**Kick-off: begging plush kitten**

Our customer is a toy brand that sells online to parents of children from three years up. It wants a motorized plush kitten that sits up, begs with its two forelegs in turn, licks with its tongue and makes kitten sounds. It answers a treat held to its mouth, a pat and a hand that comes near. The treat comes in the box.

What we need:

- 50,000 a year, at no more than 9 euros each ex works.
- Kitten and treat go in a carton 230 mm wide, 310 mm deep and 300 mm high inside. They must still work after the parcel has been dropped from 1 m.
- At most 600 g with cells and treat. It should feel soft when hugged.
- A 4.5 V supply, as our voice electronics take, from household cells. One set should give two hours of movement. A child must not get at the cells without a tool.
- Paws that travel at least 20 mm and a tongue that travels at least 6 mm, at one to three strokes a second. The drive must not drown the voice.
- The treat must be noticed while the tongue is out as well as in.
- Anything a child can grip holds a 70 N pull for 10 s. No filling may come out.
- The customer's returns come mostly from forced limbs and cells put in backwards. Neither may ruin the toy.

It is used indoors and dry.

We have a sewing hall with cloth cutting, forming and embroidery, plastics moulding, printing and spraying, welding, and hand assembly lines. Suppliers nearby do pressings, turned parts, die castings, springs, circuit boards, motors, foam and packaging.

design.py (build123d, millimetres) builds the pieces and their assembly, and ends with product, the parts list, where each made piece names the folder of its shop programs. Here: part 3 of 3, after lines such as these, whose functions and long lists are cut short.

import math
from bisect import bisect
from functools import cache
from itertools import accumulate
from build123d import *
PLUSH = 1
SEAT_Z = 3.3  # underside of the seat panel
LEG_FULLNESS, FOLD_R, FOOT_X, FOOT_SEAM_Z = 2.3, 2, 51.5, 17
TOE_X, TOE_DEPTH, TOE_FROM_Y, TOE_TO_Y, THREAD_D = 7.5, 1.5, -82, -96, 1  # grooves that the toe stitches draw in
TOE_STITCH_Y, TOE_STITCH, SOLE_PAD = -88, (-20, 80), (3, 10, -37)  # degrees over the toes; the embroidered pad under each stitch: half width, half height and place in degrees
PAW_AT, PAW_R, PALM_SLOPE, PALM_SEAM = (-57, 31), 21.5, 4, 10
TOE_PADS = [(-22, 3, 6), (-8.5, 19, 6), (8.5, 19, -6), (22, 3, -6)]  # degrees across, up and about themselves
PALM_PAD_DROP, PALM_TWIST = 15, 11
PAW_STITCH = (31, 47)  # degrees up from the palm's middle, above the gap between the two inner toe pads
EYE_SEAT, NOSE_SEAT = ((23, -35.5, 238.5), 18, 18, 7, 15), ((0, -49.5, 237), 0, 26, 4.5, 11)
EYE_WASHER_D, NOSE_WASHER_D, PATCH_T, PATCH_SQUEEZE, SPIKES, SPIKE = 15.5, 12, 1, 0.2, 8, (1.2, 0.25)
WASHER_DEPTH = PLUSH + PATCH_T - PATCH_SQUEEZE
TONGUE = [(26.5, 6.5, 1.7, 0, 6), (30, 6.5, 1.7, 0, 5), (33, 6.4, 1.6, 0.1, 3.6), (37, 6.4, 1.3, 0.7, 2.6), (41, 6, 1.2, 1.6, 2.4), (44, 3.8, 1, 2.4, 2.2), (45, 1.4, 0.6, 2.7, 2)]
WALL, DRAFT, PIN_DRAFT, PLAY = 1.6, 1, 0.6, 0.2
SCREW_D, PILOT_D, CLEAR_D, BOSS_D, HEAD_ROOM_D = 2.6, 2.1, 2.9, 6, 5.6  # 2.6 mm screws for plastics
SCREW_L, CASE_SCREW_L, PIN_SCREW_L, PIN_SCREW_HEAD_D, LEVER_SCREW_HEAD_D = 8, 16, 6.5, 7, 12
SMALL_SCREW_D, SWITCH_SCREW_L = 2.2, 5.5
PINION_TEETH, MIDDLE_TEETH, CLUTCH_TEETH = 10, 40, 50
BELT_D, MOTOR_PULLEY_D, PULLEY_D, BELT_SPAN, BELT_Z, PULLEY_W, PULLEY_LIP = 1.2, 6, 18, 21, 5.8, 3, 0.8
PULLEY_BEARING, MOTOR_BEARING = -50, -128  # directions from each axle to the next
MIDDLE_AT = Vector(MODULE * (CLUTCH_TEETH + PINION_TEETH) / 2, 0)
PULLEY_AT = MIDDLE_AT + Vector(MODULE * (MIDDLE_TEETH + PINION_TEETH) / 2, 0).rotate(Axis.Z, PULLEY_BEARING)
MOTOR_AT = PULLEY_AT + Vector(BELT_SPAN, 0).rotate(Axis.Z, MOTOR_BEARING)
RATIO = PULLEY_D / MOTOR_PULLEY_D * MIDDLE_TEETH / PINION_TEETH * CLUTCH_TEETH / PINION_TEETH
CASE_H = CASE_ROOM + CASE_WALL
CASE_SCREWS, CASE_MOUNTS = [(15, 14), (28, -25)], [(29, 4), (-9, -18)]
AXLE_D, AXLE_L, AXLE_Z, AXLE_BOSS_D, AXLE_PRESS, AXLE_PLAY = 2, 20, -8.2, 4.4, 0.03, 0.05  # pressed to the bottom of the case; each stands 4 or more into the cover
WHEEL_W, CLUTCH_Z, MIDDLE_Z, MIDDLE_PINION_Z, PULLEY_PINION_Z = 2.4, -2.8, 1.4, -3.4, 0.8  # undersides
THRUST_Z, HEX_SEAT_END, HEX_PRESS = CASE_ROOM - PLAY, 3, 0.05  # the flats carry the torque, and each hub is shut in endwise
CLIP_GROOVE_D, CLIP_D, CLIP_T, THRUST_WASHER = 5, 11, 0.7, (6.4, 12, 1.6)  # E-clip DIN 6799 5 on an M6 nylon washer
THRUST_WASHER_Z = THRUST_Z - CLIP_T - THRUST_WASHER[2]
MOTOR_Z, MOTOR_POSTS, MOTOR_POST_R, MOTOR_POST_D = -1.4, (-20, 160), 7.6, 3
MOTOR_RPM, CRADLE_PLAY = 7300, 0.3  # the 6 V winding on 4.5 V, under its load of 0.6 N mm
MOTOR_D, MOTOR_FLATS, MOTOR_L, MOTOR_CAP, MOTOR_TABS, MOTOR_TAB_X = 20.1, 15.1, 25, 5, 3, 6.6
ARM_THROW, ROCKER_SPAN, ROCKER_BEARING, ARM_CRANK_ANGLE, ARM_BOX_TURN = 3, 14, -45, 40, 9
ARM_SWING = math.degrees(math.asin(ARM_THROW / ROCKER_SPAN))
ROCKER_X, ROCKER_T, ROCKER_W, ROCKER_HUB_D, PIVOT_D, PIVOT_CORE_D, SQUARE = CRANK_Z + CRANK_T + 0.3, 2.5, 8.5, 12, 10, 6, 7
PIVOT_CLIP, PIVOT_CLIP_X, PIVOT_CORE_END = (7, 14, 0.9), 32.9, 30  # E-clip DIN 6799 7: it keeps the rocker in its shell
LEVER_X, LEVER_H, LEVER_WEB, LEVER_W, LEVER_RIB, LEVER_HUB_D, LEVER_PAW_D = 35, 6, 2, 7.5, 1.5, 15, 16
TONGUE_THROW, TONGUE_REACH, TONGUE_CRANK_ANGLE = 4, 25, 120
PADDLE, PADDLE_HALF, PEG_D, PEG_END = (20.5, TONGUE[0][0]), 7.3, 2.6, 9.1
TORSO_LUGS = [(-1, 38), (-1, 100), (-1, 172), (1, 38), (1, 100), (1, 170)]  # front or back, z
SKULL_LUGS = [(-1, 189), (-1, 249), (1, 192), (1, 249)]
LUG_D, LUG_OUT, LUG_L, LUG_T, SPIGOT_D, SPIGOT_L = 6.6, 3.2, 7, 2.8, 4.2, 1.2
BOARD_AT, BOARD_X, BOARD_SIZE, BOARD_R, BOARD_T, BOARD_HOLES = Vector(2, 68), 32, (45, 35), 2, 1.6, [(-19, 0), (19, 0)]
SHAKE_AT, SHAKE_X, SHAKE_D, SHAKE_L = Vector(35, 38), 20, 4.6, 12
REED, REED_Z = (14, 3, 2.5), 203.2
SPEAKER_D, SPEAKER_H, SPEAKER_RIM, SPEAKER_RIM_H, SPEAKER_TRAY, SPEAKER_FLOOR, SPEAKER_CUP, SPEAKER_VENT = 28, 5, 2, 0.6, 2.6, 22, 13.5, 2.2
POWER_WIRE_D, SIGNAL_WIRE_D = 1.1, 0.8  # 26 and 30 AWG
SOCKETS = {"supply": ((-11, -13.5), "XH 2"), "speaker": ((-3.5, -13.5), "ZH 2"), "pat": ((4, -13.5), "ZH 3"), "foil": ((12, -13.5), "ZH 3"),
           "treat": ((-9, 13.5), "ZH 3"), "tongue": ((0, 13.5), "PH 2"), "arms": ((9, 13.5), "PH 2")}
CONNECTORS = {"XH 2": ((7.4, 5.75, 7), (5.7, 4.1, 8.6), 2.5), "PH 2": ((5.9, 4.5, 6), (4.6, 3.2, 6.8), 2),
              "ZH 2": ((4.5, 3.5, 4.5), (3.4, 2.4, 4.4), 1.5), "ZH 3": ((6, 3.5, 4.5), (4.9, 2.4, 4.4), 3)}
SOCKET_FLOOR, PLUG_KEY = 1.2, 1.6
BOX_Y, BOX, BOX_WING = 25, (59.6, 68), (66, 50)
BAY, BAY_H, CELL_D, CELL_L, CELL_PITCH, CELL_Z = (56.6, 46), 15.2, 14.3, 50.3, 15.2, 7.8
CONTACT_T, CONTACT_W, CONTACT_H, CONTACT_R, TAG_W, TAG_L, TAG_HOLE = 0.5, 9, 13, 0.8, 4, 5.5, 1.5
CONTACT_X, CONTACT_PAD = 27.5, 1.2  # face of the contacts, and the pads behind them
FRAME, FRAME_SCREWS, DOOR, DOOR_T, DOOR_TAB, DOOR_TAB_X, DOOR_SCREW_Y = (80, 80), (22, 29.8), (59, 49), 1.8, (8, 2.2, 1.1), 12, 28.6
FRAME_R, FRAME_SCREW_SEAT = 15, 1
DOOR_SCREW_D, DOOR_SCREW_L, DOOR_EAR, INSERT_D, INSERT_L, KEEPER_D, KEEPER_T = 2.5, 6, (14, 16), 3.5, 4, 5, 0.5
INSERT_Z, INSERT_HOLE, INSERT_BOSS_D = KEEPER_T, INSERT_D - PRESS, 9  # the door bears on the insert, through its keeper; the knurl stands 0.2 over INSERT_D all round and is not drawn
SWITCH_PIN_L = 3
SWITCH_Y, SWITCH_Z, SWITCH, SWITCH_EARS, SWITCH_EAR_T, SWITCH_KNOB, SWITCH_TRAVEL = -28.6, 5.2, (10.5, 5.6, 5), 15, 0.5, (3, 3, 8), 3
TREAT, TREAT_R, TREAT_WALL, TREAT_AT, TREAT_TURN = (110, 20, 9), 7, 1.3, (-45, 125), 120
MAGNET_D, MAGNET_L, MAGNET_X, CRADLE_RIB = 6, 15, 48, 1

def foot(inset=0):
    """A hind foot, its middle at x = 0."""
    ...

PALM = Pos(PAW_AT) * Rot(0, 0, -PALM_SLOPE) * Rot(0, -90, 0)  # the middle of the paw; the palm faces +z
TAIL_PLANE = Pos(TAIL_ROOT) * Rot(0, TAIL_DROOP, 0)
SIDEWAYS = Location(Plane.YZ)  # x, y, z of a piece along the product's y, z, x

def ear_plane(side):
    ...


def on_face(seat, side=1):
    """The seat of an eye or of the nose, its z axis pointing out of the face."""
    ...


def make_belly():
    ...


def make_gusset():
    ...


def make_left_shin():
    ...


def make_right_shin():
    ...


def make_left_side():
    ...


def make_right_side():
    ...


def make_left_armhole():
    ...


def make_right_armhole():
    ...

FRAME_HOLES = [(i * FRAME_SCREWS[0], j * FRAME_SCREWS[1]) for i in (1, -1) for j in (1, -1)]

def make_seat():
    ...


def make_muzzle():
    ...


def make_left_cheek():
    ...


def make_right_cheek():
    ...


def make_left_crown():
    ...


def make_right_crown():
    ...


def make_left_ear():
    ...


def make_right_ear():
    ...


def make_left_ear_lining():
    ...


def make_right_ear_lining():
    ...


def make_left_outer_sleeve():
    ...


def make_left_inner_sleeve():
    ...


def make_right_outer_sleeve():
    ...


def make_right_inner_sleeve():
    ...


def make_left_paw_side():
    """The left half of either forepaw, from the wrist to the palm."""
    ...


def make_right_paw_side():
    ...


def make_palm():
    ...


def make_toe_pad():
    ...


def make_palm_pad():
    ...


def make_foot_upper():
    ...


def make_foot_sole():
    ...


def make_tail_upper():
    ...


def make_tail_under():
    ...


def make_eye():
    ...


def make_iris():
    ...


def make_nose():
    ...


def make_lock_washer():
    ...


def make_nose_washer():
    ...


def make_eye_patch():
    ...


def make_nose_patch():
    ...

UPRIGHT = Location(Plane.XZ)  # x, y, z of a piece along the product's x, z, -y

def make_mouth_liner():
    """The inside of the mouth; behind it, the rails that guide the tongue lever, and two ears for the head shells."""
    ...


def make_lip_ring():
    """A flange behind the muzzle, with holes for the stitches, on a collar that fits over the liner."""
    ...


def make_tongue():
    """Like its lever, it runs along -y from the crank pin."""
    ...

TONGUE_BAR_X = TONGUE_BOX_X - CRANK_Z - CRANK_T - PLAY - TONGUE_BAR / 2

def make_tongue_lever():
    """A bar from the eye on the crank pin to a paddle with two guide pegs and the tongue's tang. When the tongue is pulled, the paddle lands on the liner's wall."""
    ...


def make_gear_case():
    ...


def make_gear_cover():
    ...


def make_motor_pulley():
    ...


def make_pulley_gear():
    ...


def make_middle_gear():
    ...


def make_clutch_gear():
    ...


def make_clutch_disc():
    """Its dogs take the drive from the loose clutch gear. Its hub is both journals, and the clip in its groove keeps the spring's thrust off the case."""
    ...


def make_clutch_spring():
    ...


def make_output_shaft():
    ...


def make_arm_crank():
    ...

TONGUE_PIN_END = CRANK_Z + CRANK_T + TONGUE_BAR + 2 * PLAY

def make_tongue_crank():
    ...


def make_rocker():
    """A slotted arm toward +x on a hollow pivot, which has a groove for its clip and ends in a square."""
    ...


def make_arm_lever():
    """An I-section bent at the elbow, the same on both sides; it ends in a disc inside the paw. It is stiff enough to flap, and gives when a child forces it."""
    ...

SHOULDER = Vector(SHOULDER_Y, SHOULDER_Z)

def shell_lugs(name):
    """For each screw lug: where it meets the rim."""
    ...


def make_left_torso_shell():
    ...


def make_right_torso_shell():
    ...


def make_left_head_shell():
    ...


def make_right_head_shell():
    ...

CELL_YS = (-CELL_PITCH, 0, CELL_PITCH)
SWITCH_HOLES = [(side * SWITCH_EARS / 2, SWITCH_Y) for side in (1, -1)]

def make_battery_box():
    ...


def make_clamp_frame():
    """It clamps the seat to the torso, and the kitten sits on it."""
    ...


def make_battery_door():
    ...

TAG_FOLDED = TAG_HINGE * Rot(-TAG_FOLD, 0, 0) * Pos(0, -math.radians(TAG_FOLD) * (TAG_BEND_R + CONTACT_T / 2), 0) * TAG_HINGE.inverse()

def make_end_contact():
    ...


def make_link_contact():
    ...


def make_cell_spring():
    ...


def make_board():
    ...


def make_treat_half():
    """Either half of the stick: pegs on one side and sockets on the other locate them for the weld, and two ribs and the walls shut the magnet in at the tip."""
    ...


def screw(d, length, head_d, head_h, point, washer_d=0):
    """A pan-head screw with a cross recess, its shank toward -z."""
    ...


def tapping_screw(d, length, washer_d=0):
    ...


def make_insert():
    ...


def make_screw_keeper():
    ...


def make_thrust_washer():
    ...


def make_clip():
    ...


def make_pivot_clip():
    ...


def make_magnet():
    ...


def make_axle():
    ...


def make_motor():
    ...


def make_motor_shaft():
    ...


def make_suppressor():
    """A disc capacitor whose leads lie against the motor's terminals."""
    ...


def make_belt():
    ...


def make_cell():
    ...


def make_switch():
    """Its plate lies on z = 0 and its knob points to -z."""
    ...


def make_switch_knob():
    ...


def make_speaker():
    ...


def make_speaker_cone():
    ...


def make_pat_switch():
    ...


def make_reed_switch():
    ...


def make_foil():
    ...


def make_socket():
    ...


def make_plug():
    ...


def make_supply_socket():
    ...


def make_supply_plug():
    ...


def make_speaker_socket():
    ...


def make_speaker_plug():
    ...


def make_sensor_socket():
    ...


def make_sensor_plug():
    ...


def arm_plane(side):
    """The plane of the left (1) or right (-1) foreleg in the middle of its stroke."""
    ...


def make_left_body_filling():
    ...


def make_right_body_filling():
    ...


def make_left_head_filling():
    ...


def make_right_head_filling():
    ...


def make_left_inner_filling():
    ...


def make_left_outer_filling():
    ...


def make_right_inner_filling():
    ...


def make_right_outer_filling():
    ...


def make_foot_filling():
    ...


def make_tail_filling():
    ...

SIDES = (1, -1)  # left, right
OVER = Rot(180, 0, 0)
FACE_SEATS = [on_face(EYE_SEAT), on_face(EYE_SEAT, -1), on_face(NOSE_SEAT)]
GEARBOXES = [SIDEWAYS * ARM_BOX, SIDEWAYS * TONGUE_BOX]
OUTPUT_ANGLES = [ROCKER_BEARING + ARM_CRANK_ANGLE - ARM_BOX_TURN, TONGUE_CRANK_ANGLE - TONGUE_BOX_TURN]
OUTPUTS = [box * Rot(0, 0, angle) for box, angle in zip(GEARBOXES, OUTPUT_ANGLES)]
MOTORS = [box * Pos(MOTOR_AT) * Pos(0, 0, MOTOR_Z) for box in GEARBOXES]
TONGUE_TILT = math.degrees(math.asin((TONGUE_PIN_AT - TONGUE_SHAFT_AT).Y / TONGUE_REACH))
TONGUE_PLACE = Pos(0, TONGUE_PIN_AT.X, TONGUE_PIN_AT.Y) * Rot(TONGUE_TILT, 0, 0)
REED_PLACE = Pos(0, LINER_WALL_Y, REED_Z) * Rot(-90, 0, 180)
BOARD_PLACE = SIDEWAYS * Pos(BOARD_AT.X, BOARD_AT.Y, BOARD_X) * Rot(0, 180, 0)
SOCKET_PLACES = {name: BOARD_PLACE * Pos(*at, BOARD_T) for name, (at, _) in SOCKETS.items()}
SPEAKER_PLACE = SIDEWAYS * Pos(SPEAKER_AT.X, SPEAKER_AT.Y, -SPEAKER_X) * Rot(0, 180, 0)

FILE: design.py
PAT_PLACE = SIDEWAYS * Pos(SHAKE_AT.X, SHAKE_AT.Y, SHAKE_X)
BOX_PLACE = Pos(0, BOX_Y, SEAT_Z)
SWITCH_PLACE = BOX_PLACE * Pos(0, SWITCH_Y, SWITCH_Z)
TREAT_PLACE = Pos(*TREAT_AT, TREAT[2] / 2) * Rot(0, 0, TREAT_TURN)
CELL_WAYS = list(zip((1, -1, 1), CELL_YS))  # the way that each cell's plus points


def meshed(angle, teeth_before, teeth_after, bearing):
    """The angle of a gear that lies toward bearing from one at that angle, tooth in gap."""
    return bearing + 180 + ((bearing - angle) * teeth_before + 180) / teeth_after


MIDDLE_ANGLES = [meshed(angle, CLUTCH_TEETH, PINION_TEETH, 0) for angle in OUTPUT_ANGLES]
PULLEY_ANGLES = [meshed(angle, MIDDLE_TEETH, PINION_TEETH, PULLEY_BEARING) for angle in MIDDLE_ANGLES]


def arm_angle(side):
    """How far the crank holds that foreleg under the middle of its stroke."""
    pin = Vector(ROCKER_SPAN, 0) + Vector(side * ARM_THROW, 0).rotate(Axis.Z, ARM_CRANK_ANGLE)
    return math.degrees(math.atan2(pin.Y, pin.X))


def shoulder(side):
    return SIDEWAYS * Pos(SHOULDER) * Rot(0, 0, arm_angle(side))


def outward(side):
    return Location() if side > 0 else OVER


def rocker_place(side):
    return shoulder(side) * Rot(0, 0, ROCKER_BEARING) * outward(side)


def shoulder_range(side):
    return [round(end * (ARM_SWING + 0.1) - arm_angle(side), 2) for end in (-1, 1)]


def foreleg(side):
    return shoulder(side) * (SIDEWAYS * Pos(SHOULDER)).inverse() * arm_plane(side)


def on_palm(side, across, up, spin=0):
    return foreleg(side) * PALM * Rot(0, 0, side * PALM_TWIST) * Rot(0, across, 0) * Rot(-up, 0, spin)


def contact_place(end, y):
    return BOX_PLACE * Location(Plane((end * CONTACT_X, y, BAY_H), x_dir=(0, end, 0), z_dir=(end, 0, 0)))


def spot(place, x=0, y=0, z=0):
    return [round(v, 3) for v in (place * Pos(x, y, z)).position]


def way(place, x=0, y=0, z=1):
    return [round(v, 4) for v in (place * Pos(x, y, z)).position - place.position]


def copies(name, *numbers):
    return [f"{name}-{n}" for n in numbers]


def ones(*names):
    return [f"{name}-1" for name in names]


def made(material, finish, *names):
    return {name: {"folder": name.lower().replace(" ", "_"), "material": material, "finish": finish} for name in names}


def put(names, source=None, travel=30):
    return {"put": [names] if isinstance(names, str) else names, **({"from": source, "travel": travel} if source else {})}


def wire(colour, d, *points):
    return {"d": d, "finish": f"{colour} plastic", "through": [["frame", list(point)] for point in points]}


def lead(name, pole):
    """A wire's first points, out of its plug."""
    _, (_, _, high), span = CONNECTORS[SOCKETS[name][1]]
    return [spot(SOCKET_PLACES[name], pole * span / 2, 0, SOCKET_FLOOR + high + rise) for rise in (0, 3.8)]


def sockets_for(kind):
    return [SOCKET_PLACES[name] for name, (_, its) in SOCKETS.items() if its == kind]


def thread(body, points):
    return {"d": THREAD_D, "finish": PINK, "through": [[body, point] for point in points]}


def on_toes(side, x, angle):
    """Where thread lies on a hind foot, so far beside its middle and so many degrees up from its front."""
    ray = Axis((x, TOE_STITCH_Y, FOOT_SEAM_Z), Vector(0, -1, 0).rotate(Axis.X, -angle))
    hit = max((point for point, _ in foot().find_intersection_points(ray)), key=lambda point: point.dot(ray.direction))
    return spot(Pos(side * FOOT_X, 0, 0), *(hit + ray.direction * THREAD_D / 2))


def toe_stitches(side, toe):
    """Pink thread drawn over the front of a hind foot, and the outline of the pad under it."""
    wide, high, under = SOLE_PAD
    turns = [math.radians(angle) for angle in range(20, 341, 40)]
    return [thread("frame", [on_toes(side, toe * TOE_X, angle) for angle in range(TOE_STITCH[0], TOE_STITCH[1] + 1, 20)]),
            thread("frame", [on_toes(side, toe * TOE_X + wide * math.sin(turn), under + high * math.cos(turn)) for turn in turns])]


def paw_stitch(side, body):
    """Pink thread drawn over the top of a forepaw."""
    return thread(body, [spot(on_palm(side, 0, up), z=PAW_R + THREAD_D / 2) for up in (PAW_STITCH[0], sum(PAW_STITCH) / 2, PAW_STITCH[1])])


LEFT, RIGHT, FRONT, BACK, UP, DOWN = [1, 0, 0], [-1, 0, 0], [0, -1, 0], [0, 1, 0], [0, 0, 1], [0, 0, -1]
GREY, WHITE, PINK = "#a9a7ab fabric", "#f1f0f2 fabric", "#eeb4bd fabric"
DRIVES = {"arm": 1, "tongue": 2}
FACE_PARTS = [*([f"{name}-{n}" for name in ("Iris", "Eye", "Eye patch", "Lock washer")] for n in (1, 2)), ones("Nose", "Nose patch", "Nose washer")]
SOCKET_COPIES, PLUG_COPIES = ([*ones(f"Supply {half}", f"Speaker {half}"), *copies(f"Sensor {half}", 1, 2, 3), *copies(half.title(), 1, 2)] for half in ("socket", "plug"))
SPRUNG_CONTACTS = ("Link contact-2", "Link contact-1", "End contact-2")


def gearbox_steps(n):
    return [
        {"group": f"output {n}", "steps": [put(f"Clutch disc-{n}"), put(f"Output shaft-{n}", RIGHT), put(f"Clutch gear-{n}", LEFT)]},
        {"group": f"motor {n}", "steps": [put([f"Motor-{n}", f"Motor shaft-{n}"]), put(f"Motor pulley-{n}", LEFT)]},
        put(f"Gear case-{n}"), put(copies("Axle", 2 * n - 1, 2 * n), LEFT), put(f"@motor {n}", LEFT, 45), put(f"Suppressor-{n}", RIGHT),
        put(f"@output {n}", LEFT), put(f"Middle gear-{n}", LEFT), put(f"Clutch spring-{n}", LEFT), put(f"Thrust washer-{n}", LEFT), put(f"Clip-{n}", way(OUTPUTS[n - 1], -1, 0, 0), 15),
        put(f"Pulley gear-{n}", LEFT), {"put": [f"Belt-{n}"], "in_place": "wound"},  # stretched over its pulleys
        put(f"Gear cover-{n}", LEFT), put(copies("Case screw", 2 * n - 1, 2 * n), RIGHT),
    ]

def foreleg_steps(side, name, other, n):
    out, across, back = [side, 0, 0], way(foreleg(side), z=side), way(foreleg(side), z=-side)
    inner = [put(f"{name} inner filling-1"), put(f"{name} inner sleeve-1", back), put(f"{name} armhole-1", [-side, 0, 0]), put(f"{other} paw side-{n}", back)]
    return [
        {"group": f"inner foreleg {n}", "steps": inner}, put(f"@inner foreleg {n}", out, 80), put(f"Arm lever-{n}", out, 60), put(f"Washer screw-{n}", out),
        put(f"{name} outer filling-1", out, 50), put(f"{name} outer sleeve-1", across, 50), put(f"{name} paw side-{n}", across, 50), put(f"@palm {n}", way(foreleg(side) * PALM)),
    ]


def rocker_steps(side, n):
    return [put(f"Rocker-{n}", [-side, 0, 0], 50), put(f"Pivot clip-{n}", way(rocker_place(side), -1, 0, 0), 15)]


if __name__ == "__main__":
    shell_screw, switch_screw = tapping_screw(SCREW_D, SCREW_L), tapping_screw(SMALL_SCREW_D, SWITCH_SCREW_L)
    case_screw, pin_screw = tapping_screw(SCREW_D, CASE_SCREW_L), tapping_screw(SCREW_D, PIN_SCREW_L, PIN_SCREW_HEAD_D)
    lever_screw = tapping_screw(SCREW_D, SCREW_L, LEVER_SCREW_HEAD_D)
    assembly = Compound(children=[
        Location() * make_belly(),  # Belly-1
        Location() * make_gusset(),  # Gusset-1
        Location() * make_left_shin(),  # Left shin-1
        Location() * make_right_shin(),  # Right shin-1
        Location() * make_left_side(),  # Left side-1
        Location() * make_right_side(),  # Right side-1
        Location() * make_left_armhole(),  # Left armhole-1
        Location() * make_right_armhole(),  # Right armhole-1
        Pos(0, 0, SEAT_Z) * make_seat(),  # Seat-1
        Location() * make_muzzle(),  # Muzzle-1
        Location() * make_left_cheek(),  # Left cheek-1
        Location() * make_right_cheek(),  # Right cheek-1
        Location() * make_left_crown(),  # Left crown-1
        Location() * make_right_crown(),  # Right crown-1
        ear_plane(1) * make_left_ear(),  # Left ear-1
        ear_plane(-1) * make_right_ear(),  # Right ear-1
        ear_plane(1) * make_left_ear_lining(),  # Left ear lining-1
        ear_plane(-1) * make_right_ear_lining(),  # Right ear lining-1
        foreleg(1) * make_left_outer_sleeve(),  # Left outer sleeve-1
        foreleg(1) * make_left_inner_sleeve(),  # Left inner sleeve-1
        foreleg(-1) * make_right_outer_sleeve(),  # Right outer sleeve-1
        foreleg(-1) * make_right_inner_sleeve(),  # Right inner sleeve-1
        foreleg(1) * make_left_paw_side(),  # Left paw side-1
        foreleg(1) * make_right_paw_side(),  # Right paw side-1
        foreleg(-1) * make_left_paw_side(),  # Left paw side-2
        foreleg(-1) * make_right_paw_side(),  # Right paw side-2
        *[foreleg(side) * PALM * make_palm() for side in SIDES],  # Palm
        *[on_palm(side, 0, -PALM_PAD_DROP) * make_palm_pad() for side in SIDES],  # Palm pad
        *[on_palm(side, *toe) * make_toe_pad() for side in SIDES for toe in TOE_PADS],  # Toe pad
        *[Pos(side * FOOT_X, 0, 0) * make_foot_upper() for side in SIDES],  # Foot upper
        *[Pos(side * FOOT_X, 0, 0) * make_foot_sole() for side in SIDES],  # Foot sole
        TAIL_PLANE * make_tail_upper(),  # Tail upper-1
        TAIL_PLANE * make_tail_under(),  # Tail under-1
        Location() * make_left_body_filling(),  # Left body filling-1
        Location() * make_right_body_filling(),  # Right body filling-1
        Location() * make_left_head_filling(),  # Left head filling-1
        Location() * make_right_head_filling(),  # Right head filling-1
        foreleg(1) * make_left_inner_filling(),  # Left inner filling-1
        foreleg(1) * make_left_outer_filling(),  # Left outer filling-1
        foreleg(-1) * make_right_inner_filling(),  # Right inner filling-1
        foreleg(-1) * make_right_outer_filling(),  # Right outer filling-1
        *[Pos(side * FOOT_X, 0, 0) * make_foot_filling() for side in SIDES],  # Foot filling
        TAIL_PLANE * make_tail_filling(),  # Tail filling-1
        *[on_face(EYE_SEAT, side) * make_eye() for side in SIDES],  # Eye
        *[on_face(EYE_SEAT, side) * make_iris() for side in SIDES],  # Iris
        on_face(NOSE_SEAT) * make_nose(),  # Nose-1
        *[seat * Pos(0, 0, -PLUSH - PATCH_T) * make_eye_patch() for seat in FACE_SEATS[:2]],  # Eye patch
        *[seat * Pos(0, 0, -WASHER_DEPTH) * make_lock_washer() for seat in FACE_SEATS[:2]],  # Lock washer
        FACE_SEATS[2] * Pos(0, 0, -PLUSH - PATCH_T) * make_nose_patch(),  # Nose patch-1
        FACE_SEATS[2] * Pos(0, 0, -WASHER_DEPTH) * make_nose_washer(),  # Nose washer-1
        UPRIGHT * make_lip_ring(),  # Lip ring-1
        UPRIGHT * make_mouth_liner(),  # Mouth liner-1
        TONGUE_PLACE * make_tongue(),  # Tongue-1
        TONGUE_PLACE * make_tongue_lever(),  # Tongue lever-1
        OUTPUTS[1] * OVER * make_tongue_crank(),  # Tongue crank-1
        SIDEWAYS * make_left_torso_shell(),  # Left torso shell-1
        SIDEWAYS * make_right_torso_shell(),  # Right torso shell-1
        SIDEWAYS * make_left_head_shell(),  # Left head shell-1
        SIDEWAYS * make_right_head_shell(),  # Right head shell-1
        *[box * make_gear_case() for box in GEARBOXES],  # Gear case
        *[box * make_gear_cover() for box in GEARBOXES],  # Gear cover
        *[place * make_motor() for place in MOTORS],  # Motor
        *[place * make_motor_shaft() for place in MOTORS],  # Motor shaft
        *[place * make_suppressor() for place in MOTORS],  # Suppressor
        *[box * Pos(MOTOR_AT) * make_motor_pulley() for box in GEARBOXES],  # Motor pulley
        *[box * Pos(MOTOR_AT.X, MOTOR_AT.Y, BELT_Z) * Rot(0, 0, MOTOR_BEARING + 180) * make_belt() for box in GEARBOXES],  # Belt
        *[box * Pos(PULLEY_AT) * Rot(0, 0, angle) * make_pulley_gear() for box, angle in zip(GEARBOXES, PULLEY_ANGLES)],  # Pulley gear
        *[box * Pos(MIDDLE_AT) * Rot(0, 0, angle) * make_middle_gear() for box, angle in zip(GEARBOXES, MIDDLE_ANGLES)],  # Middle gear
        *[box * Pos(at.X, at.Y, AXLE_Z) * make_axle() for box in GEARBOXES for at in (MIDDLE_AT, PULLEY_AT)],  # Axle
        *[place * make_clutch_gear() for place in OUTPUTS],  # Clutch gear
        *[place * make_clutch_disc() for place in OUTPUTS],  # Clutch disc
        *[place * Pos(0, 0, CLUTCH_Z + WHEEL_W) * make_clutch_spring() for place in OUTPUTS],  # Clutch spring
        *[place * Pos(0, 0, THRUST_WASHER_Z) * make_thrust_washer() for place in OUTPUTS],  # Thrust washer
        *[place * Pos(0, 0, THRUST_Z - CLIP_T) * make_clip() for place in OUTPUTS],  # Clip
        *[place * make_output_shaft() for place in OUTPUTS],  # Output shaft
        *[OUTPUTS[0] * turn * make_arm_crank() for turn in (Location(), Rot(0, 180, 0))],  # Arm crank
        *[rocker_place(side) * make_rocker() for side in SIDES],  # Rocker
        *[rocker_place(side) * Pos(0, 0, PIVOT_CLIP_X) * make_pivot_clip() for side in SIDES],  # Pivot clip
        *[shoulder(side) * Pos(0, 0, side * (LEVER_X + LEVER_H / 2)) * make_arm_lever() for side in SIDES],  # Arm lever
        *[shoulder(side) * outward(side) * Pos(0, 0, LEVER_X + LEVER_H) * lever_screw for side in SIDES],  # Washer screw
        OUTPUTS[1] * OVER * Pos(TONGUE_THROW, 0, TONGUE_PIN_END) * pin_screw,  # Crank pin screw-1
        *[box * Pos(*at, -CASE_H) * OVER * case_screw for box in GEARBOXES for at in CASE_SCREWS],  # Case screw
        *[box * Pos(*at, CASE_H + WALL) * shell_screw for box in GEARBOXES for at in CASE_MOUNTS],  # Mounting screw
        *[SIDEWAYS * Pos(at.X, at.Y, -LUG_T) * OVER * shell_screw for _, at in shell_lugs("torso")],  # Torso screw
        *[SIDEWAYS * Pos(at.X, at.Y, -LUG_T) * OVER * shell_screw for _, at in shell_lugs("skull")],  # Head screw
        BOARD_PLACE * make_board(),  # Board-1
        *[BOARD_PLACE * Pos(*at, BOARD_T) * shell_screw for at in BOARD_HOLES],  # Board screw
        *[place * make_socket() for place in sockets_for("PH 2")],  # Socket
        *[place * make_plug() for place in sockets_for("PH 2")],  # Plug
        SOCKET_PLACES["supply"] * make_supply_socket(),  # Supply socket-1
        SOCKET_PLACES["supply"] * make_supply_plug(),  # Supply plug-1
        SOCKET_PLACES["speaker"] * make_speaker_socket(),  # Speaker socket-1
        SOCKET_PLACES["speaker"] * make_speaker_plug(),  # Speaker plug-1
        *[place * make_sensor_socket() for place in sockets_for("ZH 3")],  # Sensor socket
        *[place * make_sensor_plug() for place in sockets_for("ZH 3")],  # Sensor plug
        SPEAKER_PLACE * make_speaker(),  # Speaker-1
        SPEAKER_PLACE * make_speaker_cone(),  # Speaker cone-1
        PAT_PLACE * make_pat_switch(),  # Pat switch-1
        REED_PLACE * make_reed_switch(),  # Reed switch-1
        SIDEWAYS * make_foil(),  # Foil-1
        BOX_PLACE * make_battery_box(),  # Battery box-1
        BOX_PLACE * make_clamp_frame(),  # Clamp frame-1
        BOX_PLACE * make_battery_door(),  # Battery door-1
        *[BOX_PLACE * Pos(*at, -FRAME_SCREW_SEAT) * OVER * shell_screw for at in FRAME_HOLES],  # Frame screw
        BOX_PLACE * Pos(0, DOOR_SCREW_Y, -DOOR_TAB[2]) * OVER * screw(DOOR_SCREW_D, DOOR_SCREW_L, 5, 2.1, 0.3),  # Door screw-1
        BOX_PLACE * Pos(0, DOOR_SCREW_Y, INSERT_Z) * OVER * make_insert(),  # Door insert-1
        BOX_PLACE * Pos(0, DOOR_SCREW_Y, 0) * make_screw_keeper(),  # Screw keeper-1
        *[contact_place(end, -end * CELL_PITCH) * make_end_contact() for end in SIDES],  # End contact
        *[contact_place(end, end * CELL_PITCH / 2) * make_link_contact() for end in SIDES],  # Link contact
        *[BOX_PLACE * Pos(-plus * CONTACT_X, y, CELL_Z) * Rot(0, plus * 90, 0) * make_cell_spring() for plus, y in CELL_WAYS],  # Cell spring
        *[BOX_PLACE * Pos(plus * (CONTACT_X - CELL_L), y, CELL_Z) * Rot(0, plus * 90, 0) * make_cell() for plus, y in CELL_WAYS],  # Cell
        SWITCH_PLACE * make_switch(),  # Switch-1
        SWITCH_PLACE * make_switch_knob(),  # Switch knob-1
        *[BOX_PLACE * Pos(*at, SWITCH_Z + SWITCH_EAR_T) * switch_screw for at in SWITCH_HOLES],  # Switch screw
        *[TREAT_PLACE * turn * make_treat_half() for turn in (OVER, Location())],  # Treat half
        TREAT_PLACE * Pos(MAGNET_X, MAGNET_L / 2) * Rot(90, 0, 0) * make_magnet(),  # Magnet-1
    ])

    motor = {"bought": "small brushed DC motor 130, 6 V, 12500 rpm, knurled shaft", "material": "steel", "finish": "zinc steel"}
    speaker = {"bought": "small loudspeaker 28 x 5, 8 ohm, 0.5 W"}
    switch = {"bought": "panel slide switch SPDT, ears 15 apart, 2 A 12 V"}
    fibre = {"bought": "polyester fibre filling", "material": "polyester fibre", "finish": "white fabric"}
    washer_heads = {name: {"bought": f"washer-head tapping screw 2.6 x {length}, washer {washer}", "material": "steel", "finish": "zinc steel", "grams": grams,
                           "threads": [{"male": True, "d": SCREW_D, "pitch": -0.9, "from": [0, 0, 0], "to": [0, 0, -length]}]}
                    for name, length, washer, grams in (("Washer screw", SCREW_L, LEVER_SCREW_HEAD_D, 1), ("Crank pin screw", PIN_SCREW_L, PIN_SCREW_HEAD_D, 0.5))}
    motor_tabs = [[spot(place, pole * MOTOR_TAB_X, 0, -MOTOR_L - MOTOR_TABS) for pole in SIDES] for place in MOTORS]
    cell_tags = [spot(contact_place(end, -end * CELL_PITCH) * TAG_FOLDED, 0, TAG_L, CONTACT_T / 2) for end in SIDES]
    switch_pins = [spot(SWITCH_PLACE, x, 0, SWITCH[2] + SWITCH_PIN_L) for x in (0, SWITCH_TRAVEL)]

    product = {
        "name": "Begging plush kitten",
        "yearly": 50000,
        "pieces": {
            **made("fabric", GREY, "Left shin", "Right shin", "Left side", "Right side", "Seat", "Left cheek", "Right cheek", "Left crown", "Right crown", "Left ear", "Right ear",
                   "Left outer sleeve", "Left inner sleeve", "Right outer sleeve", "Right inner sleeve", "Left armhole", "Right armhole", "Tail upper", "Tail under"),
            **made("fabric", WHITE, "Belly", "Gusset", "Muzzle", "Left paw side", "Right paw side", "Palm", "Foot upper", "Foot sole"),
            **made("fabric", PINK, "Left ear lining", "Right ear lining", "Palm pad", "Toe pad"),
            **made("PS", "#0c0d10 plastic", "Eye"), **made("PS", "#2a6a80 plastic", "Iris"), **made("ABS", "#eba6b4 plastic", "Nose"),
            **made("TPE", "#e894a0 plastic", "Tongue"),
            **made("ABS", "#5c1820 plastic", "Mouth liner", "Lip ring"), **made("felt", "white fabric", "Eye patch", "Nose patch"), **made("ABS", "#f0e2cc plastic", "Treat half"),
            **made("ABS", "#e9e4d6 plastic", "Left torso shell", "Right torso shell", "Left head shell", "Right head shell", "Gear case", "Gear cover"),
            **made("ABS", "#b4b2b6 plastic", "Battery box", "Clamp frame", "Battery door"),
            **made("acetal (POM)", "white plastic", "Motor pulley", "Pulley gear", "Clutch gear", "Arm crank", "Tongue crank"),
            **made("PA6", "#e6dfc6 plastic", "Middle gear", "Clutch disc", "Rocker", "Tongue lever", "Lock washer", "Nose washer"),
            **made("TPU", "white plastic", "Arm lever"),  # Shore 60 D
            **made("free-cutting steel 11SMnPb30", "steel", "Output shaft"),
            **made("spring steel", "steel", "Clutch spring"), **made("spring steel", "nickel", "Cell spring"),
            **{name: {**piece, "set": True} for name, piece in made("brass C260", "nickel", "End contact", "Link contact").items()}, **made("FR4", "green", "Board"),
            **{f"{side} {name} filling": {**fibre, "grams": grams} for side in ("Left", "Right") for name, grams in (("body", 12), ("head", 3), ("inner", 2), ("outer", 1))},
            "Foot filling": {**fibre, "grams": 1}, "Tail filling": {**fibre, "grams": 2},
            "Motor": {**motor, "grams": 16.6}, "Motor shaft": {**motor, "grams": 0.3},
            "Suppressor": {"bought": "ceramic disc capacitor 100 nF 50 V", "material": "ceramic", "finish": "#c8802a plastic", "grams": 0.15},
            "Belt": {"bought": "round rubber drive belt, bore 22, cord 1.2", "material": "rubber NBR", "finish": "black rubber", "grams": 0.1},  # stretched 12%
            "Axle": {"bought": "ISO2338 2x20"}, "Thrust washer": {"bought": "NYLON M6"}, "Clip": {"bought": "DIN6799 5"}, "Pivot clip": {"bought": "DIN6799 7"},
            **{name: {"bought": "TAPPING 2.6x8"} for name in ("Mounting screw", "Torso screw", "Head screw", "Board screw", "Frame screw")},
            "Case screw": {"bought": "TAPPING 2.6x16"}, "Switch screw": {"bought": "TAPPING 2.2x5.5"},
            **washer_heads, "Magnet": {"bought": "MAGNET 6x15"},
            "Door screw": {"bought": "ISO7045 M2.5x6"}, "Door insert": {"bought": "INSERT M2.5x4"},
            "Screw keeper": {"bought": "retaining washer for M2.5", "material": "PA6", "finish": "white plastic", "grams": 0.01},
            "Cell": {"bought": "CELL AA", "grams": 23},
            "Switch": {**switch, "material": "steel", "finish": "zinc steel", "grams": 1.1}, "Switch knob": {**switch, "material": "PA6", "finish": "black plastic", "grams": 0.1},
            "Speaker": {**speaker, "material": "steel", "finish": "zinc steel", "grams": 5.2},
            "Speaker cone": {**speaker, "material": "PET", "finish": "black plastic", "grams": 0.16, "flexible": True},
            "Pat switch": {"bought": "spring vibration switch SW-18010P, 12 V 20 mA", "material": "PVC", "finish": "black plastic", "grams": 0.3},
            "Reed switch": {"bought": "moulded reed switch 14 x 3, normally open, 0.5 A", "material": "PBT-GF30", "finish": "black plastic", "grams": 0.2},
            "Foil": {"bought": "self-adhesive copper foil tape, 22 wide", "material": "copper", "finish": "copper", "grams": 0.4, "flexible": True},
            **{name: {"bought": bought, "material": "PA6", "finish": "white plastic", "grams": grams} for name, bought, grams in (
                ("Socket", "JST PH socket B2B-PH-K, 2 A", 0.15), ("Plug", "JST PH plug PHR-2, 2 A", 0.1),
                ("Supply socket", "JST XH socket B2B-XH-A, 3 A", 0.25), ("Supply plug", "JST XH plug XHP-2, 3 A", 0.2),
                ("Speaker socket", "JST ZH socket B2B-ZR, 1 A", 0.07), ("Speaker plug", "JST ZH plug ZHR-2, 1 A", 0.04),
                ("Sensor socket", "JST ZH socket B3B-ZR, 1 A", 0.09), ("Sensor plug", "JST ZH plug ZHR-3, 1 A", 0.05))},
        },
        "bodies": {
            "frame": [],
            # The clutch gear counts with its crank, though it slips on the disc when a paw or the tongue is held
            **{f"{drive} crank": [f"{name}-{n}" for name in ("Output shaft", "Clutch gear", "Clutch disc", "Clutch spring", "Thrust washer", "Clip")]
               + (copies("Arm crank", 1, 2) if drive == "arm" else ones("Tongue crank", "Crank pin screw")) for drive, n in DRIVES.items()},
            **{f"{drive} middle gear": [f"Middle gear-{n}"] for drive, n in DRIVES.items()},
            **{f"{drive} pulley": [f"Pulley gear-{n}"] for drive, n in DRIVES.items()},
            **{f"{drive} motor": [f"Motor shaft-{n}", f"Motor pulley-{n}"] for drive, n in DRIVES.items()},
            **{f"{name.lower()} foreleg": [f"{piece}-{n}" for piece in ("Rocker", "Pivot clip", "Arm lever", "Washer screw", "Left paw side", "Right paw side", "Palm", "Palm pad")]
               + ones(f"{name} outer sleeve", f"{name} inner sleeve", f"{name} inner filling", f"{name} outer filling") + copies("Toe pad", *range(4 * n - 3, 4 * n + 1)) for n, name in ((1, "Left"), (2, "Right"))},
            "tongue": ones("Tongue", "Tongue lever"),
            "switch": ["Switch knob-1"],
        },
        "joins": [
            *([*ones(a.format(side), b.format(side)), "sew"] for side in ("Left", "Right") for a, b in (
                ("Belly", "{} shin"), ("Gusset", "{} shin"), ("{} shin", "{} side"), ("{} side", "Seat"), ("{} shin", "Seat"), ("{} side", "{} crown"), ("{} cheek", "{} crown"), ("{} cheek", "Muzzle"),
                ("Belly", "{} side"), ("Belly", "{} cheek"), ("{} side", "{} cheek"), ("Muzzle", "{} crown"), ("{} armhole", "{} side"), ("{} armhole", "{} inner sleeve"),
                ("{} ear", "{} crown"), ("{} ear", "{} ear lining"), ("{} outer sleeve", "{} inner sleeve"), ("Tail upper", "{} side"), ("Tail under", "{} side"))),
            *([*ones(a, b), "sew"] for a, b in (("Belly", "Gusset"), ("Gusset", "Seat"), ("Belly", "Muzzle"), ("Left side", "Right side"), ("Left crown", "Right crown"), ("Tail upper", "Tail under"))),
            *([a, b, "sew"] for n, side, other in ((1, "Left", "Right"), (2, "Right", "Left")) for a, b in (
                (f"Foot upper-{n}", f"Foot sole-{n}"), (f"Foot upper-{n}", f"{side} shin-1"), (f"Foot sole-{n}", f"{side} shin-1"), (f"Foot sole-{n}", "Seat-1"),
                (f"{side} paw side-{n}", f"{side} outer sleeve-1"), (f"{other} paw side-{n}", f"{side} inner sleeve-1"), (f"Left paw side-{n}", f"Right paw side-{n}"),
                (f"Palm-{n}", f"Left paw side-{n}"), (f"Palm-{n}", f"Right paw side-{n}"),
                *((patch, f"Palm-{n}") for patch in (f"Palm pad-{n}", *copies("Toe pad", *range(4 * n - 3, 4 * n + 1)))))),
            ["Muzzle-1", "Lip ring-1", "sew"], ["Lip ring-1", "Mouth liner-1", "glue"], ["Muzzle-1", "Mouth liner-1", "glue"], ["Nose-1", "Muzzle-1", "glue"],
            ["Tongue-1", "Tongue lever-1", "overmould"], ["Treat half-1", "Treat half-2", "weld"], ["Magnet-1", "Treat half-1", "glue"],
            *([f"Pivot clip-{n}", f"Rocker-{n}", "snap"] for n in (1, 2)), *([f"Axle-{n}", f"Gear case-{(n + 1) // 2}", "press"] for n in (1, 2, 3, 4)),
            *([f"Eye patch-{n}", other, "glue"] for n, side in ((1, "Left"), (2, "Right")) for other in (f"{side} cheek-1", f"Lock washer-{n}")),  # hot glue soaks the patch
            ["Nose-1", "Nose washer-1", "snap"], *([f"Eye-{n}", f"{other}-{n}", how] for n in (1, 2) for other, how in (("Lock washer", "snap"), ("Iris", "glue"))),
            *([f"{a}-{n}", f"{b}-{n}", how] for n in DRIVES.values() for a, b, how in (
                ("Motor pulley", "Motor shaft", "press"), ("Clutch disc", "Output shaft", "press"), ("Clip", "Clutch disc", "snap"), ("Suppressor", "Motor", "solder"))),
            *([crank, "Output shaft-1", "press"] for crank in copies("Arm crank", 1, 2)), ["Tongue crank-1", "Output shaft-2", "press"],
            *([plate, "Battery box-1", "stake"] for plate in (*copies("End contact", 1, 2), *copies("Link contact", 1, 2))),  # by their folded tags
            ["Door insert-1", "Battery box-1", "press"],  # knurled, and melted in
            *([f"Cell spring-{n}", plate, "solder"] for n, plate in enumerate(SPRUNG_CONTACTS, 1)),
            ["Screw keeper-1", "Door screw-1", "press"],  # it grips the thread, so that the screw stays in the door
            *([seat, other, how] for seat, mate in zip(SOCKET_COPIES, PLUG_COPIES) for other, how in (("Board-1", "solder"), (mate, "press"))),  # the plugs have a friction lock
            ["Speaker-1", "Right torso shell-1", "glue"], ["Pat switch-1", "Left torso shell-1", "glue"], ["Foil-1", "Left torso shell-1", "glue"], ["Reed switch-1", "Mouth liner-1", "glue"],
        ],
        "joints": [
            *({"name": f"{drive} {name}", "type": "hinge", "on": "frame", "moves": f"{drive} {name}", "at": spot(GEARBOXES[n - 1], at.X, at.Y, z), "axis": LEFT}
              for drive, n in DRIVES.items() for name, at, z in (("crank", Vector(), 0), ("middle gear", MIDDLE_AT, 0), ("pulley", PULLEY_AT, BELT_Z), ("motor", MOTOR_AT, MOTOR_Z))),
            *({"name": f"{name} shoulder", "type": "hinge", "on": "frame", "moves": f"{name} foreleg", "at": spot(shoulder(side), z=side * (ROCKER_X + LEVER_X) / 2), "axis": LEFT,
               "range": shoulder_range(side)} for side, name in zip(SIDES, ("left", "right"))),
            {"name": "tongue", "type": "hinge", "on": "tongue crank", "moves": "tongue", "at": spot(TONGUE_PLACE, TONGUE_BAR_X), "axis": LEFT},
            {"name": "switch", "type": "slide", "on": "frame", "moves": "switch", "at": spot(SWITCH_PLACE, SWITCH_TRAVEL / 2), "axis": LEFT, "range": [-SWITCH_TRAVEL, 0]},
        ],
        "stops": [
            *({"joint": "switch", "at": end, "between": ["Switch knob-1", "Switch-1"]} for end in (-SWITCH_TRAVEL, 0)),
            *({"joint": f"{name.lower()} shoulder", "at": end, "between": [f"Rocker-{n}", f"{name} torso shell-1"]}
              for n, side, name in zip((1, 2), SIDES, ("Left", "Right")) for end in shoulder_range(side)),
        ],
        "slings": [[f"{name} armhole-1", "frame", f"{name.lower()} foreleg"] for name in ("Left", "Right")],
        "loops": [
            *({"type": "slot", "between": [f"{name} foreleg", "arm crank"], "at": spot(OUTPUTS[0], side * ARM_THROW, 0, side * (ROCKER_X + ROCKER_T / 2)), "axis": LEFT,
               "along": way(shoulder(side) * Rot(0, 0, ROCKER_BEARING), 1, 0, 0)} for side, name in zip(SIDES, ("left", "right"))),
            {"type": "slot", "between": ["frame", "tongue"], "at": spot(TONGUE_PLACE, (PADDLE_HALF + PEG_END) / 2, -TONGUE_REACH), "axis": LEFT, "along": BACK},
        ],
        "couples": [couple for drive, n in DRIVES.items() for couple in (
            {"follows": f"{drive} middle gear", "drive": f"{drive} crank", "ratio": -CLUTCH_TEETH / PINION_TEETH, "between": [f"Middle gear-{n}", f"Clutch gear-{n}"]},
            {"follows": f"{drive} pulley", "drive": f"{drive} middle gear", "ratio": -MIDDLE_TEETH / PINION_TEETH, "between": [f"Pulley gear-{n}", f"Middle gear-{n}"]},
            {"follows": f"{drive} motor", "drive": f"{drive} pulley", "between": [f"Motor pulley-{n}", f"Pulley gear-{n}"], "belt": f"Belt-{n}"})],
        # The motor gives 0.6 N mm at 7300 rpm and stalls at 2.7, through 60:1 at 65%. The peak is where the clutch slips: on 3.3 V, with 1.9 ohm in cells and fuses, the drive still gives 58 N mm
        # A shoulder asks for about 25 N mm, to twist its armhole and lift its foreleg; the two come to 14 N mm at the crank
        "drives": [{"joint": f"{drive} crank", "by": [f"Motor-{n}", f"Motor shaft-{n}"], "rated": 0.023, "peak": 0.05, "speed": MOTOR_RPM * 6 / RATIO} for drive, n in DRIVES.items()],
        "tools": [*({"on": f"Palm-{n}", "at": spot(foreleg(side) * PALM, z=PAW_R), "payload_kg": 0} for n, side in enumerate(SIDES, 1)),
                  {"on": "Tongue-1", "at": spot(TONGUE_PLACE, 0, -TONGUE[-1][0]), "payload_kg": 0}],
        # Supply: three AA cells, 4.5 V, 0.75 A with both motors and the speaker; the slide switch cuts the plus lead, and a MOSFET against reversed cells and a 1 A resettable fuse follow on the board.
        # Motors: up to 0.25 A each, 0.4 A while the clutch slips, 0.6 A stalled; one MOSFET, one diode and one resettable fuse (holds 0.25 A, trips at 0.5) each, sockets "arms" and "tongue", 26 AWG.
        # There are no brakes, encoders or fans. Sensor rail: 2.5 V, under 0.1 mA, from a regulator of its own behind an RC filter, for the proximity chip alone.
        # Speaker: 8 ohm, 0.25 A, on a MOSFET that the voice chip pulses, with its diode, socket "speaker"; its leads have a loop, so that the right shell can be laid aside.
        # Sensors, on the chip's inputs by 30 AWG: the reed switch that finds the magnet in the treat stick (socket "treat"), the spring switch that feels pats ("pat"),
        # and the foil, a one-wire capacitive electrode that feels a hand come near ("foil"). Hot glue relieves each soldered end and tacks the leads to the skull; it is not drawn
        # Plugs: XH 2 for the supply (3 A), PH 2 for the motors (2 A), ZH 2 for the speaker and ZH 3 for the sensors (1 A; signal on pin 1, ground on pin 3)
        "cables": [
            wire("red", POWER_WIRE_D, cell_tags[0], (21, 8, 28), (13, -1, 28), (4, -3.6, 22), switch_pins[1]),
            wire("red", POWER_WIRE_D, *lead("supply", -1), (12, 13, 48), (3, 5, 38), (0, -2, 30), (0, -3.6, 21), switch_pins[0]),
            wire("black", POWER_WIRE_D, *lead("supply", 1), (8, 15, 55), (-8, 30, 42), (-19, 39, 29), cell_tags[1]),
            *(wire(colour, POWER_WIRE_D, *lead("arms", pole), (6, -7 - pole, 88 + 1.5 * pole), (-24, 4 + 5 * pole, 100), (-33, 8 + 6 * pole, 111 + pole), (-32.3, 8.2 + 6.5 * pole, 118 + pole), motor_tabs[0][k])
              for k, (pole, colour) in enumerate(zip(SIDES, ("black", "red")))),
            *(wire(colour, POWER_WIRE_D, *lead("tongue", pole), (14, 4 - pole, 94), (19, 10 - pole, 125), (17, 10 - pole, 160), (2, 8 - pole, 174), (-6, 7 - pole, 188),
                   (-18, 11 - pole, 196), (-28, 14 - 2 * pole, 212 + 6 * pole), (-24.5, 15, 219 + 6.6 * pole), motor_tabs[1][k]) for k, (pole, colour) in enumerate(zip(SIDES, ("black", "red")))),
            *(wire("yellow", SIGNAL_WIRE_D, *lead("treat", pole), (15, 12 - pole, 94), (21, 14 - pole, 125), (19, 13 - pole, 160), (6, 2 - pole, 174), (-3 - pole, -5, 188),
                   (-4 - pole, -18, 196), (-3 - pole, -27, 202), (-pole * 4, -35, 203.5), spot(REED_PLACE, pole * (REED[0] / 2 - 1), REED[1], REED[2] / 2)) for pole in SIDES),
            *(wire("white", SIGNAL_WIRE_D, *lead("speaker", pole), (4 - pole, 4 - pole, 57), (-4 - pole, 20, 66), (-12 - pole, 26, 80), (-19 - pole, 12, 87), (-21 - pole, 2 - pole, 73), (-28, 2 - 2 * pole, 59),
                   spot(SPEAKER_PLACE, 1.5 * pole, -(SPEAKER_FLOOR + SPEAKER_CUP) / 4, -SPEAKER_TRAY - 1.2)) for pole in SIDES),
            *(wire("blue", SIGNAL_WIRE_D, *lead("pat", pole), (8 - pole, -pole, 49), (3 - pole, 14, 42 + pole), (4 - pole, 29 + pole, 38 + pole), (11, 35 + pole, 38), spot(PAT_PLACE, pole, 0, -3)) for pole in SIDES),
            wire("green", SIGNAL_WIRE_D, *lead("foil", -1), (13, -20, 59), (10, -34, 68), (10, -41.2, 70)),
            *(stitch for side in SIDES for toe in SIDES for stitch in toe_stitches(side, toe)), paw_stitch(1, "left foreleg"), paw_stitch(-1, "right foreleg"),  # sewing thread
        ],
        "order": [
            {"group": "arm gearbox", "steps": [*gearbox_steps(1), put("Arm crank-1", LEFT), put("Arm crank-2", RIGHT)]},
            {"group": "tongue gearbox", "steps": [*gearbox_steps(2), put("Tongue crank-1", RIGHT)]},
            *({"group": f"contact {n}", "steps": [put(plate), put(f"Cell spring-{n}", [plus, 0, 0])]} for n, (plate, (plus, _)) in enumerate(zip(SPRUNG_CONTACTS, CELL_WAYS), 1)),
            {"group": "battery box", "steps": [
                put("Battery box-1"), put("Door insert-1", DOWN), put(["End contact-1", "@contact 1", "@contact 2", "@contact 3"], DOWN),
                put(["Switch-1", "Switch knob-1"], UP), put(copies("Switch screw", 1, 2), UP)]},
            {"group": "board", "steps": [put("Board-1"), put(SOCKET_COPIES, RIGHT)]},
            {"group": "right torso", "steps": [put("Right torso shell-1"), put(["Speaker-1", "Speaker cone-1"], LEFT, 50), *rocker_steps(-1, 2)]},

            {"group": "tongue", "steps": [put("Tongue lever-1"), put("Tongue-1", FRONT)]},
            {"group": "mouth", "steps": [
                put("Mouth liner-1"), put("Reed switch-1", BACK),
                {**put("@tongue", BACK), "turn": {"at": spot(TONGUE_PLACE, 0, -TONGUE_REACH), "axis": LEFT, "angle": -round(TONGUE_TILT + 2)}}]},
            {"group": "left head", "steps": [
                put("Left head shell-1"), put("@tongue gearbox", RIGHT, 60), put(copies("Mounting screw", 3, 4), LEFT), put("@mouth", RIGHT, 50), put("Crank pin screw-1", RIGHT)]},
            {"group": "face", "steps": [
                put("Muzzle-1"), put("Lip ring-1", BACK), put("Left cheek-1", BACK), put("Right cheek-1", BACK),
                *(step for seat, (*outside, patch, washer) in zip(FACE_SEATS, FACE_PARTS)
                  for step in (*(put(piece, way(seat)) for piece in outside), put(patch, way(seat, z=-1), 10), put(washer, way(seat, z=-1), 10)))]},
            *({"group": f"palm {n}", "steps": [put(f"Palm-{n}"), put([f"Palm pad-{n}", *copies("Toe pad", *range(4 * n - 3, 4 * n + 1))], way(foreleg(side) * PALM))]}
              for n, side in enumerate(SIDES, 1)),
            *({"group": f"foot {n}", "steps": [put(f"Foot sole-{n}"), put(f"Foot filling-{n}", UP), put(f"Foot upper-{n}", UP)]} for n in (1, 2)),
            {"group": "tail", "steps": [put("Tail under-1"), put("Tail filling-1", way(TAIL_PLANE)), put("Tail upper-1", way(TAIL_PLANE))]},
            # The crank is parked at the end of its stroke, and each rocker is held against the post at that end by its square, so that the pins find their slots
            put("Left torso shell-1"), *rocker_steps(1, 1), put(["Pat switch-1", "Foil-1"], RIGHT, 50), put("@board", RIGHT, 50), put(copies("Board screw", 1, 2), RIGHT),
            put("@arm gearbox", RIGHT, 50), put(copies("Mounting screw", 1, 2), LEFT), put("@battery box", RIGHT, 70), put("@left head", LEFT, 70),
            put(PLUG_COPIES, RIGHT), put("@right torso", RIGHT, 60), put(copies("Torso screw", *range(1, len(TORSO_LUGS) + 1)), RIGHT),
            put("Right head shell-1", RIGHT, 50), put(copies("Head screw", *range(1, len(SKULL_LUGS) + 1)), RIGHT),
            put("Seat-1", DOWN), put("Clamp frame-1", DOWN), put(copies("Frame screw", 1, 2, 3, 4), DOWN),
            put("Left body filling-1", LEFT, 80), put("Right body filling-1", RIGHT, 80), put("Left head filling-1", LEFT, 60), put("Right head filling-1", RIGHT, 60),
            put("Left side-1", LEFT, 80), put("Right side-1", RIGHT, 80), put("Gusset-1", DOWN), put(ones("Left shin", "Right shin"), FRONT, 50), put("Belly-1", FRONT, 50),
            put("Left crown-1", LEFT, 70), put("Right crown-1", RIGHT, 70), put("@face", FRONT, 50),
            put("Left ear-1", LEFT), put("Right ear-1", RIGHT), put("Left ear lining-1", LEFT), put("Right ear lining-1", RIGHT),
            put(["@foot 1", "@foot 2"], FRONT), put("@tail", BACK), *foreleg_steps(1, "Left", "Right", 1), *foreleg_steps(-1, "Right", "Left", 2),
            put(copies("Cell", 1, 2, 3), DOWN), put("Screw keeper-1", DOWN),
            {"put": ["Battery door-1"], "turn": {"at": spot(BOX_PLACE, 0, -DOOR[1] / 2 - 0.4, -DOOR_TAB[2]), "axis": LEFT, "angle": -10}, "from": [0, 0.985, -0.174], "travel": 4},
            put("Door screw-1", DOWN),
            {"group": "treat", "steps": [put("Treat half-1"), put("Magnet-1", UP), put("Treat half-2", UP)]}, put("@treat", UP),
        ],
        "beside": ["Treat half-1", "Treat half-2", "Magnet-1"],
        "show": [
            {"move": {"arm crank": 1800}, "seconds": 2.5, "steady": True},
            {"move": {"tongue crank": 1800}, "seconds": 2.5, "steady": True},
            {"move": {"arm crank": 2880, "tongue crank": 2880}, "seconds": 1.5, "steady": True},
        ],
        "spec": {
            "size": [None, None, 270], "volts": 4.5,
            "grams": 450,
            # the pull of the toy safety tests, on what a child can grip
            "loads": [{"on": "Tongue-1", "newtons": 70, "way": FRONT}, {"on": "Eye-1", "newtons": 70, "way": way(FACE_SEATS[0])}, {"on": "Nose-1", "newtons": 70, "way": way(FACE_SEATS[2])},
                      {"on": "Arm lever-1", "newtons": 70, "way": LEFT, "at": spot(shoulder(1), z=LEVER_X + LEVER_H / 2)}],  # a pulled foreleg straightens, and hangs on its hub
            "work": [{"drive": "arm crank", "by": "motor", "out": "left shoulder", "travel": 24, "newtons": 25, "rated": 23}],
        },
    }
